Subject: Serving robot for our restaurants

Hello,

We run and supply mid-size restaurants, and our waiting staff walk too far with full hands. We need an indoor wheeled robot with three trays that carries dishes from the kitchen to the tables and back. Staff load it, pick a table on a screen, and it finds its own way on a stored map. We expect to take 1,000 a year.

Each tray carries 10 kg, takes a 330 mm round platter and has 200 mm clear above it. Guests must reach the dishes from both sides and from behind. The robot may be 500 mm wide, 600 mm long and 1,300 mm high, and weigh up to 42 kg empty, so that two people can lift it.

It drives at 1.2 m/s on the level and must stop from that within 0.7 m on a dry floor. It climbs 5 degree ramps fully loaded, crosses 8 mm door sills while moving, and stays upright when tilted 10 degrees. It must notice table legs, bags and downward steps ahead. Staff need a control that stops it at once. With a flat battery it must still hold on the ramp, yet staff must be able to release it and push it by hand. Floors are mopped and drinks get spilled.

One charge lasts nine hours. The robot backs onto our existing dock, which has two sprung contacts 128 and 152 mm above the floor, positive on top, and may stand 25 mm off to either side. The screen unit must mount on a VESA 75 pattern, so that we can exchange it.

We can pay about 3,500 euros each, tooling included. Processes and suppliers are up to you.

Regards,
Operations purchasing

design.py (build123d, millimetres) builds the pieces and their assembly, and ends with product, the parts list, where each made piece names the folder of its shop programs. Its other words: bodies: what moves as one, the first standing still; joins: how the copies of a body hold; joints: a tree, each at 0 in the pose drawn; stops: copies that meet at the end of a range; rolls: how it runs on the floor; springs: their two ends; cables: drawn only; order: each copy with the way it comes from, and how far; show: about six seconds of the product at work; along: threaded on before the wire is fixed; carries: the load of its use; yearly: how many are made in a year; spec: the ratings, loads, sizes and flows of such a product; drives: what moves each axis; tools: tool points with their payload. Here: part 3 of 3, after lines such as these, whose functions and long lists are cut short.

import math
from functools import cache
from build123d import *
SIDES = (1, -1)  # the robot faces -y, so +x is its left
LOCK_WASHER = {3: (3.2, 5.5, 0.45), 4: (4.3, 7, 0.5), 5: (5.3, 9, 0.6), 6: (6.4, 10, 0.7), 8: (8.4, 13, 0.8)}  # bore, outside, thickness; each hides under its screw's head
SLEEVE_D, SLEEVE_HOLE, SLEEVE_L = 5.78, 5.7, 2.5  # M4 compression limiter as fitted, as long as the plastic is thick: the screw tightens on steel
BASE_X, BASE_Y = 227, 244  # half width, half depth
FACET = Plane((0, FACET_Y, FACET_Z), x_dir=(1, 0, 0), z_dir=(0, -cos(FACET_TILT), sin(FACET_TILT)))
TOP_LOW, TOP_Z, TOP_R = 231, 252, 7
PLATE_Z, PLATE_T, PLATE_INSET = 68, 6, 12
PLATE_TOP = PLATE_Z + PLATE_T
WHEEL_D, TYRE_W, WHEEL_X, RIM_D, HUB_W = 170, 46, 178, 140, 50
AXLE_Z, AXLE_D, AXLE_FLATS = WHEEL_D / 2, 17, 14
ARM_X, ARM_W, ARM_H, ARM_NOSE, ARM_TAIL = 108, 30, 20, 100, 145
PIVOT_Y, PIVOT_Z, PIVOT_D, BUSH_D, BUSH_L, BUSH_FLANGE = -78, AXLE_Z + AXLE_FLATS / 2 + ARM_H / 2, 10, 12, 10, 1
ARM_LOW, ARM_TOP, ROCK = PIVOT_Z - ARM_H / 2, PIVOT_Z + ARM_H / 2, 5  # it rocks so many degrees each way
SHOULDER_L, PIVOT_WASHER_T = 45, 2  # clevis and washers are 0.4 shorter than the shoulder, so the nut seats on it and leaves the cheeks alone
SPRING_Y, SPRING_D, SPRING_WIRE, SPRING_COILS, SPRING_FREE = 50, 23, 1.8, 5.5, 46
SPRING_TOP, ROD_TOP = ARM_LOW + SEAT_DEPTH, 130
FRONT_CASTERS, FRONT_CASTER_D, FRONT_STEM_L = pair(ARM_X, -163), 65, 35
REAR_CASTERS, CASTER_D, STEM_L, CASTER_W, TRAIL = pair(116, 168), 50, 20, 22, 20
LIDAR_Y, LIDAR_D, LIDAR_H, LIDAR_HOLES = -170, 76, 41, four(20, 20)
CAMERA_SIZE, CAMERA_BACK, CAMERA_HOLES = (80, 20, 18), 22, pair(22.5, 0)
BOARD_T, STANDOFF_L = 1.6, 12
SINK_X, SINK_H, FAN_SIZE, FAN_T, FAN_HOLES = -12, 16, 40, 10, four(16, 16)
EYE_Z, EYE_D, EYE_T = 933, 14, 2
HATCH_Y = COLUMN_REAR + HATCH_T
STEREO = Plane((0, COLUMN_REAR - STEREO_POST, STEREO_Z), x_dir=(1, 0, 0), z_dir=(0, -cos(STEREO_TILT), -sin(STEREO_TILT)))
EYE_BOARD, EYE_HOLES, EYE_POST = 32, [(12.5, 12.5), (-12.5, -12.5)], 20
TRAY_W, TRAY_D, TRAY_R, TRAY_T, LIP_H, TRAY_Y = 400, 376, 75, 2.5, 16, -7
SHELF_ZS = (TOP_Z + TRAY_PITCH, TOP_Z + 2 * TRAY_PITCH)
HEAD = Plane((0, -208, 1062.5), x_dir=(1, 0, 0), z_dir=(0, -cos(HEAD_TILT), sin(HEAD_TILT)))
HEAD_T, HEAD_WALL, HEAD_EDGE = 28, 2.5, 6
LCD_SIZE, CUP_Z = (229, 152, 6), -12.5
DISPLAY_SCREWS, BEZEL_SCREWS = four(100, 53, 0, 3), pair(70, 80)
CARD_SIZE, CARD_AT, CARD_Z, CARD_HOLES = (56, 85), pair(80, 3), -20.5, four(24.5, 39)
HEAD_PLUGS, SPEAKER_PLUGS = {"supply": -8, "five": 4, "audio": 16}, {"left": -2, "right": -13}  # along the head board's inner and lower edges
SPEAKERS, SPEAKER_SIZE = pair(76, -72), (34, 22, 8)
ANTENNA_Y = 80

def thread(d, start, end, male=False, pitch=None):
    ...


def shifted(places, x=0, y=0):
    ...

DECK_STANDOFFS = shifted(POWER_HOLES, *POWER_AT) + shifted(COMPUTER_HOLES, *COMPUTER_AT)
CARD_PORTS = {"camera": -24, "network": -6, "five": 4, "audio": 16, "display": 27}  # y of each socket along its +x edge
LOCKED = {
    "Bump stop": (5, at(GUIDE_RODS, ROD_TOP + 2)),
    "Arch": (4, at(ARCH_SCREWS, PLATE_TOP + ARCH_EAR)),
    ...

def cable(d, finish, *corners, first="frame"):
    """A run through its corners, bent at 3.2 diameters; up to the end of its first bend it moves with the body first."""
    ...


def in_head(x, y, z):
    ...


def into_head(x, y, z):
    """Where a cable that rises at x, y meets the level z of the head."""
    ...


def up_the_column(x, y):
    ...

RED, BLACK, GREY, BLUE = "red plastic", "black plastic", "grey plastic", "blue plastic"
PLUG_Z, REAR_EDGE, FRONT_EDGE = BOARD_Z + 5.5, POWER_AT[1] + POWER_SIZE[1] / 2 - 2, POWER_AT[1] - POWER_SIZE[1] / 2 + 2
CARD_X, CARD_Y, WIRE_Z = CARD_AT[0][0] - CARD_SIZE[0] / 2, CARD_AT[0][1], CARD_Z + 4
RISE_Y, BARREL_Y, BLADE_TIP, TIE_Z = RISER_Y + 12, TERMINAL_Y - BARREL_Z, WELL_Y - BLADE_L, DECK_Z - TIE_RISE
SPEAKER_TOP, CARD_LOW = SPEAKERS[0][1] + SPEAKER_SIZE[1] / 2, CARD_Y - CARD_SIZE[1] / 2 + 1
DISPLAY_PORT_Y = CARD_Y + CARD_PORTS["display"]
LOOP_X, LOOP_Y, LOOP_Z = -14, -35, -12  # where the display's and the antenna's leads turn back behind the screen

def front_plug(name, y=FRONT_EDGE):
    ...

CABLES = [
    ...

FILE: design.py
    cable(4, BLACK, front_plug("head"), front_plug("head", -20), (7, RISE_Y, PLUG_Z), *up_the_column(7, -210), into_head(7, -210, WIRE_Z),
          in_head(7, CARD_Y + HEAD_PLUGS["supply"], WIRE_Z), in_head(CARD_X + 1, CARD_Y + HEAD_PLUGS["supply"], WIRE_Z)),
    cable(3, BLUE, (-7.5, HATCH_Y - EYE_POST - 1, EYE_Z + EYE_BOARD / 2), into_head(-7.5, HATCH_Y - EYE_POST - 1, WIRE_Z),
          in_head(-7.5, CARD_Y + CARD_PORTS["camera"], WIRE_Z), in_head(-CARD_X, CARD_Y + CARD_PORTS["camera"], WIRE_Z)),
    *(cable(3, colour, in_head(CARD_X + 1, CARD_Y + HEAD_PLUGS[name], WIRE_Z), in_head(-CARD_X, CARD_Y + CARD_PORTS[name], WIRE_Z)) for colour, name in ((BLACK, "five"), (GREY, "audio"))),
    cable(1.5, GREY, in_head(-CARD_X, DISPLAY_PORT_Y, WIRE_Z), in_head(8 - CARD_X, DISPLAY_PORT_Y, WIRE_Z), in_head(LOOP_X, DISPLAY_PORT_Y, LOOP_Z), in_head(LOOP_X, LOOP_Y, LOOP_Z),
          in_head(-30, LOOP_Y, LOOP_Z), in_head(-30, 20, -HEAD_WALL - LCD_SIZE[2] - 0.7)),
    cable(1.2, BLACK, in_head(-70, CARD_Y + CARD_SIZE[1] / 2, WIRE_Z - 0.5), in_head(-70, 54, WIRE_Z - 0.5), in_head(LOOP_X, 54, LOOP_Z), in_head(LOOP_X, 66, LOOP_Z),
          in_head(-58, 66, LOOP_Z), in_head(-58, ANTENNA_Y, -3.3), in_head(-23, ANTENNA_Y, -3.3)),
    *(cable(1.2, colour, *(in_head(CARD_AT[0][0] + SPEAKER_PLUGS["left"] + dx, y, z) for y, z in ((CARD_LOW, WIRE_Z), (-46, WIRE_Z), (-55, -21), (SPEAKER_TOP, -21)))) for colour, dx in ((RED, -1), (BLACK, 1))),
    *(cable(1.2, colour, in_head(CARD_AT[0][0] + SPEAKER_PLUGS["right"] + dx, CARD_LOW, WIRE_Z), in_head(CARD_AT[0][0] + SPEAKER_PLUGS["right"] + dx, -52 - dx, WIRE_Z),
            in_head(SPEAKERS[1][0] + dx, -52 - dx, -21), in_head(SPEAKERS[1][0] + dx, SPEAKER_TOP, -21)) for colour, dx in ((RED, -1), (BLACK, 1))),
]


# ---------------------------------------------------------------- the product

def some(name, first, last=None):
    return [f"{name}-{k}" for k in (range(first, last + 1) if last else range(1, first + 1))]


def made(folder, material, finish):
    return {"folder": folder, "material": material, "finish": finish}


def unit(name, grams, finish, material="plastic", **more):
    return {"bought": name, "grams": grams, "finish": finish, "material": material, **more}


def put(copies, way=None, travel=30):
    return {"put": [copies] if isinstance(copies, str) else copies, **({"from": list(way), "travel": travel} if way else {})}


def group(name, steps, way, travel):
    return [{"group": name, "steps": steps}, put("@" + name, way, travel)]


def put_locked(name, first, last, way, travel=30, skip=0):
    """Lock washers first to last with their screws, whose numbers lie skip further on."""
    return [put(some(f"{name} lock washer", first, last), way, 5), put(some(f"{name} screw", first + skip, last + skip), way, travel)]


def tapped(d, places, z0, z1):
    return [thread(d, (x, y, z0), (x, y, z1)) for x, y in places]


ABOVE, BELOW, FRONT, REAR = (0, 0, 1), (0, 0, -1), (0, -1, 0), (0, 1, 0)
FACE, BACK, OUT_OF_FACET, INTO_FACET, SIGHT = (tuple(way) for way in (HEAD.z_dir, -HEAD.z_dir, FACET.z_dir, -FACET.z_dir, STEREO.z_dir))
STEEL, SHEET_STEEL, SHEET_ALUMINIUM, BAR_STEEL = "mild steel S235", "steel DC01", "aluminium 5052-H32", "free-cutting steel 11SMnPb30"
STRONG_STEEL = "structural steel S355"
ZINC, BLACK_COAT, WHITE = "zinc steel", "#1e1f21 paint", "#ecebe6 plastic"
MOTOR = "hub servo motor 6.5 inch 24 V 150 W with encoder, tyre and 4 N m spring-applied brake"
CASTER, FRONT_CASTER = (f"swivel castor {d} mm, polyurethane tread, M10 x {length} stem" for d, length in ((CASTER_D, STEM_L), (FRONT_CASTER_D, FRONT_STEM_L)))
STOP = "emergency stop switch 16 mm, latching, 2 NC 30 V 3 A"
FASTENERS = {
    "ISO7380 M3x6": ("Depth camera screw", "Board screw", "Colour camera screw"), "ISO7380 M3x8": ("Lidar screw", "Hatch screw", "Stereo camera screw", "Stereo post screw", "Cliff sensor screw", "Display screw"),
    "ISO10642 M3x6": ("Seam screw",), "ISO7380 M4x10": ("Skirt screw", "Driver screw", "Arch screw", "Camera bracket screw", "Head screw"),
    "ISO7380 M5x10": ("Cradle screw", "Lid screw"), "ISO7380 M5x12": ("Deck post screw", "Bump stop screw"), "ISO7380 M5x14": ("Neck screw",), "ISO7380 M5x16": ("Guide rod screw",),
    "ISO7380 M6x12": ("Bracket screw",), "ISO7380 M6x16": ("Clevis screw",), "ISO7380 M6x20": ("Foot screw",), "ISO7380 M8x25": ("Frame screw",),
    "ISO4762 M3x16": ("Fan screw",), "ISO4762 M6x45": ("Clamp screw",), "ISO10642 M6x25": ("Column screw",), "TAPPING 2.2x6.5": ("Card screw",), "TAPPING 2.9x9.5": ("Bezel screw",),
    "ISO10511 M4": ("Strip nut", "Tray nut"), "ISO7040 M8": ("Pivot nut",), "ISO7040 M10": ("Caster nut",), "ISO7089 M4": ("Strip washer", "Skirt washer"), "ISO4032 M4": ("Terminal nut",), "ISO7089 M10": ("Caster washer", "Pivot washer"),
    "CLINCH M4": ("Deck nut", "Head nut"), "CLINCH M5": ("Neck nut",), "CLINCH M6": ("Foot nut", "Clevis nut"), "STUD M4x12": ("Strip stud",), "STUD M4x15": ("Terminal stud",), "ISO2338 5x12": ("Foot dowel", "Clevis dowel", "Clamp dowel"),
    f"STANDOFF M3x{STANDOFF_L}": ("Deck standoff",), f"STANDOFF M3x{EYE_POST}": ("Colour camera standoff",),
}
LOCK_WASHER_GRAMS = {3: 0.06, 4: 0.1, 5: 0.2, 6: 0.25, 8: 0.5}
WHEELS = list(zip((1, 2), SIDES, ("left", "right")))  # copy number, side, name
# Each caster: its joints' name, the body that carries it, its stem, fork and wheel, its place, its mounting face's height and its diameter
CASTERS = [(f"{end} {side}", carrier or f"{side} arm", [f"{name} {part}-{k}" for part in ("stem", "fork", "wheel")], places[k - 1], z, d)
           for end, carrier, name, places, z, d in (("front", None, "Front caster", FRONT_CASTERS, ARM_LOW, FRONT_CASTER_D), ("rear", "frame", "Caster", REAR_CASTERS, PLATE_Z, CASTER_D))
           for k, s, side in WHEELS]


def stator_parts(k):
    return [f"Motor axle-{k}", f"Motor stator-{k}", f"Motor encoder-{k}", f"Motor brake-{k}", f"Motor bearing inner ring-{k}", f"Motor bearing inner ring-{k + 2}"]


def rotor_parts(k):
    return [f"Motor rotor-{k}", f"Motor cover-{k}", f"Motor magnets-{k}", f"Motor brake disc-{k}", f"Tyre-{k}", f"Motor bearing outer ring-{k}", f"Motor bearing outer ring-{k + 2}"]


def drive_module(k, s, side):
    out, inward = (s, 0, 0), (-s, 0, 0)
    clevis = {"group": f"clevis {k}", "steps": [put(f"Pivot clevis-{k}"), put(some("Clevis nut", 2 * k - 1, 2 * k), ABOVE, 45)]}
    return [clevis] + group(side + " drive", [
        put(f"Swing arm-{k}"), put(f"Pivot bush-{2 * k - 1}", out, 12), put(f"Pivot bush-{2 * k}", inward, 12), put(some("Clamp dowel", 2 * k - 1, 2 * k), BELOW, 12),
        put(f"@clevis {k}", BELOW, 45), put(f"Pivot washer-{2 * k - 1}", out, 10), put(f"Pivot screw-{k}", out, 65), put(f"Pivot washer-{2 * k}", inward, 20), put(f"Pivot nut-{k}", inward, 15),
        put(stator_parts(k) + rotor_parts(k), BELOW, 120), put(f"Axle clamp-{k}", BELOW), put(some("Clamp screw", 4 * k - 3, 4 * k), BELOW, 50)], ABOVE, 180)


def shelf(k):
    return [put(f"Tray bracket-{k}", REAR), *put_locked("Bracket", 4 * k - 3, 4 * k, REAR, 15),
            *group(f"tray {k}", [put(f"Upper tray-{k}"), put(some("Tray stud", 4 * k - 3, 4 * k), ABOVE, 15)], ABOVE, 15), put(some("Tray nut", 4 * k - 3, 4 * k), BELOW, 12)]


product = {
    "name": "Three-tray restaurant serving robot",
    "yearly": 1000,
    "pieces": {
        "Bottom plate": made("bottom_plate", SHEET_ALUMINIUM, "aluminium"),
        "Deck": made("deck", SHEET_ALUMINIUM, "aluminium"),
        "Upper plate": made("upper_plate", SHEET_ALUMINIUM, "black anodised aluminium"),
        "Frame post": made("frame_post", BAR_STEEL, ZINC),
        "Deck post": made("deck_post", BAR_STEEL, ZINC),
        "Guide rod": made("guide_rod", BAR_STEEL, ZINC),
        "Swing arm": made("swing_arm", STEEL, ZINC),
        "Axle clamp": made("axle_clamp", "aluminium 6061-T6", "aluminium"),
        "Pivot clevis": made("pivot_clevis", STEEL, ZINC),
        "Wheel arch": made("wheel_arch", "ABS", "#0c0c0d plastic"),
        "Suspension spring": made("suspension_spring", "stainless steel 304", "stainless steel"),
        "Battery cradle": made("battery_cradle", SHEET_STEEL, BLACK_COAT),
        "Battery lid": made("battery_lid", SHEET_STEEL, BLACK_COAT),
        "Battery pad": made("battery_pad", "foam", "dark grey foam"),
        "Camera bracket": made("camera_bracket", SHEET_STEEL, ZINC),
        "Power board": made("power_board", "FR4", "green plastic"),
        "Front skirt": made("front_skirt", "ABS", WHITE),
        "Rear skirt": made("rear_skirt", "ABS", WHITE),
        "Seam strap": made("seam_strap", STEEL, ZINC),
        "Slot liner": made("slot_liner", "ABS", "#0c0c0d plastic"),
        "Slot trim": made("slot_trim", "ABS", "#7c7d7f plastic"),
        "Base top": made("base_top", "ABS", "#a4a6a8 paint"),
        "Depth window": made("depth_window", "acrylic", "#08080a plastic"),
        "Charging strip": made("charging_strip", "brass C260", "nickel"),
        "Column foot": made("column_foot", STRONG_STEEL, ZINC),
        "Column": made("column", "aluminium 6063-T6", "#ecebe8 paint"),
        "Bow tie pane": made("bow_tie_pane", "acrylic", "#08080a plastic"),
        "Camera window": made("camera_window", "acrylic", "#101012 plastic"),
        "Camera hatch": made("camera_hatch", SHEET_STEEL, "#ecebe8 paint"),
        "Tray bracket": made("tray_bracket", STRONG_STEEL, BLACK_COAT),
        "Upper tray": made("upper_tray", SHEET_ALUMINIUM, "#27282a paint"),
        "Bottom tray": made("bottom_tray", SHEET_ALUMINIUM, BLACK_COAT),
        "Head shell": made("head_shell", "PC-ABS", WHITE),
        "Bezel": made("bezel", "PC-ABS", "#0c0c0d plastic"),
        "Head bracket": made("head_bracket", STRONG_STEEL, BLACK_COAT),
        "Nut plate": made("nut_plate", SHEET_STEEL, ZINC),
        "Head board": made("head_board", "FR4", "green plastic"),
        "Column seal": made("column_seal", "silicone", "#a4a6a8 rubber"),
        "Stereo camera post": made("stereo_camera_post", "aluminium 6061-T6", "aluminium"),
        "Display tape": made("display_tape", "foam", "black foam"),
        "Motor axle": unit(MOTOR, 150, "steel", "steel"),
        "Motor stator": unit(MOTOR, 1150, "copper", "steel"),
        "Motor encoder": unit(MOTOR, 15, "green plastic", "FR4"),
        "Motor bearing inner ring": unit(MOTOR, 14, "steel", "steel"),
        "Motor bearing outer ring": unit(MOTOR, 26, "steel", "steel"),
        "Motor magnets": unit(MOTOR, 260, "nickel", "steel"),
        "Motor rotor": unit(MOTOR, 730, BLACK_COAT, "aluminium"),
        "Motor cover": unit(MOTOR, 175, BLACK_COAT, "aluminium"),
        "Motor brake": unit(MOTOR, 420, ZINC, "steel"),
        "Motor brake disc": unit(MOTOR, 30, "steel", "steel"),
        "Tyre": unit(MOTOR, 365, "black rubber", "rubber"),
        "Caster stem": unit(CASTER, 85, ZINC, "steel", threads=[thread(10, (0, 0, 0), (0, 0, STEM_L), True)]),
        "Caster fork": unit(CASTER, 105, ZINC, "steel"),
        "Caster wheel": unit(CASTER, 50, GREY, "polyurethane"),
        "Front caster stem": unit(FRONT_CASTER, 95, ZINC, "steel", threads=[thread(10, (0, 0, 0), (0, 0, FRONT_STEM_L), True)]),
        "Front caster fork": unit(FRONT_CASTER, 130, ZINC, "steel"),
        "Front caster wheel": unit(FRONT_CASTER, 85, GREY, "polyurethane"),
        "Pivot bush": unit("flanged polymer plain bearing 10 x 12 x 10", 1, "dark grey plastic"),
        "Pivot screw": unit(f"shoulder screw ISO 7379 10 x {SHOULDER_L}, M8", 42, "blackened steel", "steel", threads=[thread(8, (0, 0, -SHOULDER_L), (0, 0, -SHOULDER_L - 13), True)]),
        "Bump stop": unit("hollow rubber buffer 17 x 10 x 6, 90 Shore A", 1, "black rubber", "rubber"),
        "Droop stop": unit("hollow rubber buffer 17 x 10 x 20, 90 Shore A", 4, "black rubber", "rubber"),
        "Bump stop washer": unit("large washer ISO 7094 5.5 x 18 x 2", 4, ZINC, "steel"),
        **{f"{name} lock washer": unit("captive serrated conical lock washer M{}, {} x {} x {}".format(d, *LOCK_WASHER[d]), LOCK_WASHER_GRAMS[d], "blackened steel", "steel") for name, (d, places) in LOCKED.items()},
        **{f"{name} sleeve": unit(f"split steel sleeve (compression limiter) M4 x {SLEEVE_L}, for a {SLEEVE_HOLE} mm hole", 0.2, ZINC, "steel") for name in ("Arch", "Liner", "Head")},
        "Ring terminal": unit("crimp ring terminal M4 for 1.5 mm2", 1, "nickel", "copper"),
        "Cable mount": unit("self-adhesive cable tie mount 19 x 19 with its tie", 2, BLACK),
        "Grommet": unit("rubber grommet for a 26 mm hole", 3, "black rubber", "rubber"),
        "Battery": unit("LiFePO4 battery pack 25.6 V 20 Ah 512 Wh with BMS protection, thermistor and CAN charge gauge", 4600, BLUE),
        "Motor driver": unit("dual hub servo driver 24 to 48 V, 15 A a channel, CAN", 430, "black anodised aluminium", "aluminium"),

        "Lidar": unit("2D lidar sensor 360 degrees 5 V 2 W", 190, BLACK, threads=tapped(3, LIDAR_HOLES, 0, 7)),
        "Depth camera": unit("USB depth camera 5 V 2 W", 45, BLACK, threads=tapped(3, CAMERA_HOLES, 0, 6)),
        "Cliff sensor": unit("infrared cliff sensor 12 V 0.2 W, open collector", 8, BLACK),
        "Stereo camera": unit("USB stereo depth camera module 5 V 2 W", 18, BLACK),
        "Colour camera": unit("USB camera module 32 x 32, 5 V 1 W", 10, BLACK),
        "Navigation computer": unit("single-board computer with heat sink 12 V 15 W", 170, "dark green plastic", threads=tapped(3, shifted(FAN_HOLES, SINK_X), SINK_H, SINK_H - 8)),
        "Fan": unit("fan 40 x 10, 12 V 1 W", 14, BLACK),
        "Display computer": unit("Android single-board computer with 2.4 GHz radio and heat sink 5 V 5 W", 55, "dark green plastic"),
        "Touch display": unit("touch display module 10.1 inch 1280 x 800, 5 V 3 W", 420, "#38383b plastic", "glass", threads=tapped(3, DISPLAY_SCREWS, CUP_Z, CUP_Z + 7)),
        "Speaker": unit("box speaker 8 ohm 2 W, self-adhesive", 9, BLACK),
        "Antenna": unit("self-adhesive 2.4 GHz strip antenna", 2, BLACK),
        "Stop button": unit(STOP, 14, RED, threads=[thread(16, (0, 0, 0), (0, 0, -10), True, 1)]),
        "Stop button nut": unit("ring nut M16 x 1", 2, BLACK, threads=[thread(16, (0, 0, 0), (0, 0, 4), pitch=1)]),
        "Power switch": unit("snap-in rocker switch 21 x 15, on-off-on, 30 V 10 A", 5, BLACK),
        "Tray stud": {"bought": "STUD M4x12", "finish": "#27282a paint"},
        "Tray screw": {"bought": "ISO7380 M4x25", "finish": "blackened steel"},
        "Liner screw": {"bought": "ISO7380 M4x8", "finish": "blackened steel"},
        **{name: {"bought": size} for size, names in FASTENERS.items() for name in names},
    },
    "bodies": {
        "frame": ["Bottom plate-1"],
        **{f"{side} arm": [f"Swing arm-{k}", f"Axle clamp-{k}", *some("Pivot bush", 2 * k - 1, 2 * k), *some("Clamp dowel", 2 * k - 1, 2 * k), *some("Clamp screw", 4 * k - 3, 4 * k),
                           *stator_parts(k), f"Front caster stem-{k}", f"Caster washer-{k}", f"Caster nut-{k}"] for k, s, side in WHEELS},
        **{f"{side} wheel": rotor_parts(k) for k, s, side in WHEELS},
        **{f"{name} fork": [parts[1]] for name, carrier, parts, *rest in CASTERS},
        **{f"{name} roller": [parts[2]] for name, carrier, parts, *rest in CASTERS},
    },
    "joins": [
        *([f"Pivot bush-{k}", f"Swing arm-{(k + 1) // 2}", "press"] for k in range(1, 5)),
        *([f"{stop}-{k}", f"Guide rod-{k}", "press"] for stop in ("Bump stop", "Droop stop") for k in (1, 2)),
        *([f"Clamp dowel-{k}", f"Swing arm-{(k + 1) // 2}", "press"] for k in range(1, 5)),
        *([copy, "Bottom plate-1", "press"] for copy in some("Clevis dowel", 4)),
        ["Column seal-1", "Column-1", "press"],
        *([f"Arch sleeve-{k}", f"Wheel arch-{(k + 1) // 2}", "press"] for k in range(1, 5)),
        *([copy, "Slot liner-1", "press"] for copy in some("Liner sleeve", 4)),
        *([copy, "Head shell-1", "press"] for copy in some("Head sleeve", 4)),
        *([copy, "Deck-1", "press"] for copy in some("Deck nut", 4) + some("Deck standoff", len(DECK_STANDOFFS))),
        *([copy, "Upper plate-1", "press"] for copy in some("Foot nut", 2) + some("Foot dowel", 2)),
        *([copy, "Camera hatch-1", "press"] for copy in some("Colour camera standoff", 2)),
        *([f"Tray stud-{k}", f"Upper tray-{(k + 3) // 4}", "press"] for k in range(1, 9)),
        *([f"{stud}-{k}", f"Charging strip-{k}", "press"] for stud in ("Strip stud", "Terminal stud") for k in (1, 2)),
        *([f"Clevis nut-{k}", f"Pivot clevis-{(k + 1) // 2}", "press"] for k in range(1, 5)),
        *([copy, "Nut plate-1", "press"] for copy in some("Head nut", 4)),
        *([copy, "Head bracket-1", "press"] for copy in some("Neck nut", 4)),
        *([copy, "Deck-1", "snap"] for copy in some("Grommet", 4)),
        ["Power switch-1", "Rear skirt-1", "snap"],
        ["Battery pad-1", "Battery cradle-1", "glue"], ["Battery pad-2", "Battery lid-1", "glue"], *([copy, "Deck-1", "glue"] for copy in some("Cable mount", 2)),
        ["Slot trim-1", "Slot liner-1", "glue"], ["Depth window-1", "Front skirt-1", "glue"],
        ["Bow tie pane-1", "Column-1", "glue"], ["Camera window-1", "Bow tie pane-1", "glue"],
        ["Display tape-1", "Bezel-1", "glue"], ["Touch display-1", "Display tape-1", "glue"], ["Antenna-1", "Bezel-1", "glue"],
        *([copy, "Head shell-1", "glue"] for copy in some("Speaker", 2)),
    ],
    # The frame stands on the two pivots and the rear casters. Over a sill or dip each rocker tilts, and its caster and its tyre both stay down.
    "joints": [
        *({"name": f"{side} suspension", "type": "hinge", "on": "frame", "moves": f"{side} arm", "at": [s * ARM_X, PIVOT_Y, PIVOT_Z], "axis": [1, 0, 0], "range": [-ROCK, ROCK]} for k, s, side in WHEELS),
        *({"name": f"{side} wheel", "type": "hinge", "on": f"{side} arm", "moves": f"{side} wheel", "at": [s * WHEEL_X, 0, AXLE_Z], "axis": [1, 0, 0]} for k, s, side in WHEELS),
        *({"name": f"{name} swivel", "type": "hinge", "on": carrier, "moves": f"{name} fork", "at": [x, y, z - 11], "axis": [0, 0, 1]} for name, carrier, parts, (x, y), z, d in CASTERS),
        *({"name": f"{name} caster", "type": "hinge", "on": f"{name} fork", "moves": f"{name} roller", "at": [x, y + TRAIL, d / 2], "axis": [1, 0, 0]} for name, carrier, parts, (x, y), z, d in CASTERS),
    ],
    "stops": [{"joint": f"{side} suspension", "at": angle, "between": [f"Swing arm-{k}", f"{stop}-{k}"]} for k, s, side in WHEELS for angle, stop in ((-ROCK, "Droop stop"), (ROCK, "Bump stop"))],
    # Each spring lifts its rocker's tail with 25 N. That loads the front casters and the rear ones, which keeps the empty robot seated.
    "springs": [{"copy": f"Suspension spring-{k}", "from": ["frame", [s * ARM_X, SPRING_Y, PLATE_TOP]], "to": [f"{side} arm", [s * ARM_X, SPRING_Y, SPRING_TOP]]} for k, s, side in WHEELS],
    # Direct drive: 810 degrees a second on a 170 mm tyre is 1.2 m/s. The driver does the braking; the spring brakes hold, and stop it when the supply fails.
    # With 67 kg gross, a 5 degree ramp and 0.5 m/s2 ask 52 N or 4.4 N m of each wheel; standing on that ramp asks 2.4 N m of each 4 N m brake.
    # A tyre carries 60 N empty and 110 N loaded. Braking with F lifts it by 0.7 F, and the weight that shifts forward onto the pivots gives most of that back.
    # Loaded, 1.4 m/s2 on the level needs a friction of 0.5. Down the ramp it stops at 0.8 m/s2 with 0.6 and at 0.35 m/s2 with 0.4, so ramps are driven at 0.4 m/s.
    "drives": [{"joint": f"{side} wheel", "by": [f"Motor stator-{k}", f"Motor rotor-{k}"], "rated": 5, "peak": 13, "speed": 810, "brake": True} for k, s, side in WHEELS],
    "rolls": {"along": list(FRONT), "wheels": [*([f"{side} wheel", f"Tyre-{k}"] for k, s, side in WHEELS), *([f"{name} caster", parts[2]] for name, carrier, parts, *rest in CASTERS)]},
    "tools": [{"on": copy, "at": [0, TRAY_Y, z + TRAY_T], "payload_kg": 10} for copy, z in zip(("Bottom tray-1", *some("Upper tray", 2)), (TOP_Z, *SHELF_ZS))],
    "carries": [{"on": [copy], "newtons": 100} for copy in ("Bottom tray-1", *some("Upper tray", 2))],
    # Rails
    #   25.6 V, 30 A: battery -> XT60 -> blade fuse F1 on the power board. The charging strips feed it through F2 (10 A) and an ideal diode, which keeps them dead off the dock.
    #   25.6 V drive, 20 A peak: relay K1 -> XT60 -> motor driver. K2 first charges the driver through 10 ohm; a diode across K1 takes braking current back.
    #   25.6 V logic, 2.2 A: F3 (5 A) -> rocker switch at RUN -> the power board's converters, the relays' coils, and by K3 both brakes (7 W each).
    #     With the rocker at PUSH only the brakes are fed, so that the robot can be wheeled by hand. At OFF, and when the battery cuts out, they close.
    #   12 V, twice 3 A: power board -> navigation computer (which feeds its fan, and by USB the lidar and both depth cameras); -> cliff sensors, and up the column to the head board.
    #   5 V, 3 A: head board -> display computer (which feeds the display and the colour camera) and amplifier.   3.3 V: controller, inertial sensor, CAN.
    # Loads and inputs
    #   Each hub motor with its encoder and Hall sensors: one channel of the motor driver, by the 6.5 mm cable. The driver takes its orders by CAN.
    #   Each brake and each cliff sensor: a lead of its own to the power board's front edge.
    #   Stop button: yellow four-core cable to the power board. One contact makes the controller brake at 1.4 m/s2. The other starts a timer,
    #     which after 1.3 s drops all three relays whatever the controller does: the drives are cut and the brakes close.
    #   Battery: its gauge reports charge, current and temperature by CAN. The controller also measures the logic rail, the strips (on the dock or not) and the driver's supply (K1 open or welded).
    #   Speakers: the head board's amplifier. The two computers talk over the grey network cable; the controller has a serial lead to the navigation computer.
    "cables": CABLES,
    # Service: with the bottom tray off, the base top slides up the column and bares the fuses and both boards. The front skirt bares the depth camera and the lidar,
    # the rear skirt the back of the switch. With the robot raised, four screws let the battery down in its cradle, and four each motor with its clamp.
    "order": [
        put("Bottom plate-1"),
        put(some("Frame post", 4), ABOVE), *put_locked("Frame", 1, 4, BELOW), put(some("Deck post", 4), ABOVE), put(some("Deck post screw", 4), BELOW),
        put("Motor driver-1", ABOVE, 80), *put_locked("Driver", 1, 4, ABOVE),
        put(some("Clevis dowel", 4), ABOVE), put(some("Guide rod", 2), ABOVE), put(some("Guide rod screw", 2), BELOW), put(some("Droop stop", 2), ABOVE, 60), put(some("Suspension spring", 2), ABOVE, 60),
        *(step for wheel in WHEELS for step in drive_module(*wheel)), put(some("Clevis screw", 4), BELOW),
        put(some("Bump stop", 2), ABOVE), put(some("Bump stop washer", 2), ABOVE), *put_locked("Bump stop", 1, 2, ABOVE),
        *(put(parts, BELOW, 70) for name, carrier, parts, *rest in CASTERS), put(some("Caster washer", 4), ABOVE), put(some("Caster nut", 4), ABOVE),
        *(step for k in (1, 2) for step in group(f"arch {k}", [put(f"Wheel arch-{k}"), put(some("Arch sleeve", 2 * k - 1, 2 * k), BELOW, 5)], ABOVE, 110)), *put_locked("Arch", 1, 4, ABOVE),
        put(some("Cliff sensor", 2), ABOVE), put(some("Cliff sensor screw", 4), ABOVE),
        *group("lid", [put("Battery lid-1"), put("Battery pad-2", BELOW, 100)], ABOVE, 90), *put_locked("Lid", 1, 4, ABOVE, 110),
        *group("depth camera", [put("Camera bracket-1"), put("Depth camera-1", OUT_OF_FACET), put(some("Depth camera screw", 2), INTO_FACET, 12)], ABOVE, 30), *put_locked("Camera bracket", 1, 2, ABOVE, 12),
        *group("deck", [put("Deck-1"), put(some("Deck nut", 4), BELOW), put(some("Deck standoff", len(DECK_STANDOFFS)), BELOW), put(some("Grommet", 4), ABOVE), put(some("Cable mount", 2), BELOW),
                        put("Lidar-1", ABOVE), put(some("Lidar screw", 4), BELOW)], ABOVE, 70),
        *put_locked("Deck post", 1, 4, ABOVE, skip=4),
        *group("slot", [put("Slot liner-1"), put(some("Liner sleeve", 4), BELOW, 5), put("Slot trim-1", ABOVE, 50)], ABOVE, 70), *put_locked("Liner", 1, 4, ABOVE),
        *group("battery", [put("Battery cradle-1"), put("Battery pad-1", ABOVE, 50), put("Battery-1", ABOVE, 50)], BELOW, 150), *put_locked("Cradle", 1, 4, BELOW),
        *({"group": f"strip {k}", "steps": [put(f"Charging strip-{k}"), put([f"Strip stud-{k}", f"Terminal stud-{k}"], REAR, 18)]} for k in (1, 2)),
        *group("rear skirt", [put("Rear skirt-1"), put("@strip 1", REAR, 18), put("@strip 2", REAR, 18), put(some("Strip washer", 4), FRONT, 15), put(some("Terminal nut", 2), FRONT, 15),
                              put(some("Ring terminal", 2), FRONT, 15), put(some("Strip nut", 4), FRONT, 15), put("Power switch-1", REAR, 25),
                              *(step for k, s, side in WHEELS for step in (put(f"Seam strap-{k}", (-s, 0, 0)), put(some("Seam screw", 2 * k - 1, 2 * k), (s, 0, 0), 12)))], REAR, 270),
        put(some("Skirt washer", 5, 8), BELOW), put(some("Skirt screw", 5, 8), BELOW),
        *group("front skirt", [put("Front skirt-1"), put("Depth window-1", OUT_OF_FACET)], FRONT, 260), put(some("Skirt washer", 4), BELOW), put(some("Skirt screw", 4), BELOW),
        *(put(some("Seam screw", 2 * k + 3, 2 * k + 4), (s, 0, 0), 12) for k, s, side in WHEELS),
        *group("upper plate", [put("Upper plate-1"), put(some("Foot nut", 2), BELOW), put(some("Foot dowel", 2), ABOVE)], ABOVE, 30), *put_locked("Frame", 5, 6, ABOVE),
        # The four long leads are laid in the column and the foot's open slot on the bench, their upper ends tucked inside. Their plugs pass the upper plate as the column comes down,
        # and are put on the boards before the base top covers them.
        *group("column", [put("Column-1"), put("Bow tie pane-1", ABOVE, 160), put("Camera window-1", FRONT), put("Column seal-1", BELOW, 12), put("Column foot-1", BELOW), put(some("Column screw", 4), BELOW)], ABOVE, 30),
        put(some("Frame screw", 7, 8), ABOVE), put(some("Foot screw", 2), ABOVE),
        put(["Power board-1", "Navigation computer-1"], ABOVE, 70), put(some("Board screw", len(DECK_STANDOFFS)), ABOVE), put("Fan-1", ABOVE, 50), put(some("Fan screw", 4), ABOVE),
        put("Base top-1", ABOVE, 820), put("Bottom tray-1", REAR, 450), put(some("Tray screw", 4), ABOVE),
        *shelf(1), *shelf(2),
        *group("cameras", [put("Camera hatch-1"), put(some("Colour camera standoff", 2), REAR), put("Colour camera-1", FRONT), put(some("Colour camera screw", 2), FRONT, 20),
                           put(some("Stereo camera post", 2), FRONT), *put_locked("Stereo post", 1, 2, REAR), put("Stereo camera-1", SIGHT), put(some("Stereo camera screw", 2), SIGHT, 20)], REAR, 50),
        *put_locked("Hatch", 1, 4, REAR),
        {"group": "screen", "steps": [put("Bezel-1"), put("Stop button-1", FACE), put("Stop button nut-1", BACK), put("Display tape-1", BACK), put("Touch display-1", BACK), put("Antenna-1", BACK)]},
        {"group": "neck", "steps": [put("Head bracket-1"), put(some("Neck nut", 4), FRONT, 10)]},
        {"group": "nut plate", "steps": [put("Nut plate-1"), put(some("Head nut", 4), FACE, 10)]},
        *group("head", [put("Head shell-1"), put(some("Head sleeve", 4), BACK, 5), put("@nut plate", FACE), put("@neck", BACK), *put_locked("Head", 1, 4, BACK),
                        put(["Display computer-1", "Head board-1", *some("Speaker", 2)], FACE), put(some("Card screw", 8), FACE)], ABOVE, 70),
        put(some("Neck screw", 4), REAR),
        # The head goes on open. The leads are drawn up through its neck and plugged in from the front, and the screen closes it.
        put("@screen", FACE), put(some("Display screw", 4) + some("Bezel screw", 2), BACK),
    ],
    "show": [
        {"light": True, "seconds": 0.4},
        {"move": {"roll": 900}, "seconds": 2.4},
        {"light": True, "seconds": 0.6},
        {"move": {"roll": 840, **{f"{name} swivel": 180 for name, *rest in CASTERS}}, "seconds": 0.9},
        {"move": {"roll": 0}, "seconds": 1.8},
    ],
    "spec": {"size": [2 * BASE_X, 510, 1149], "grams": 35000, "volts": 25.6, "watts": 56, "run_hours": 9, "mates": [["Head shell-1", "VESA 75"]]},
}
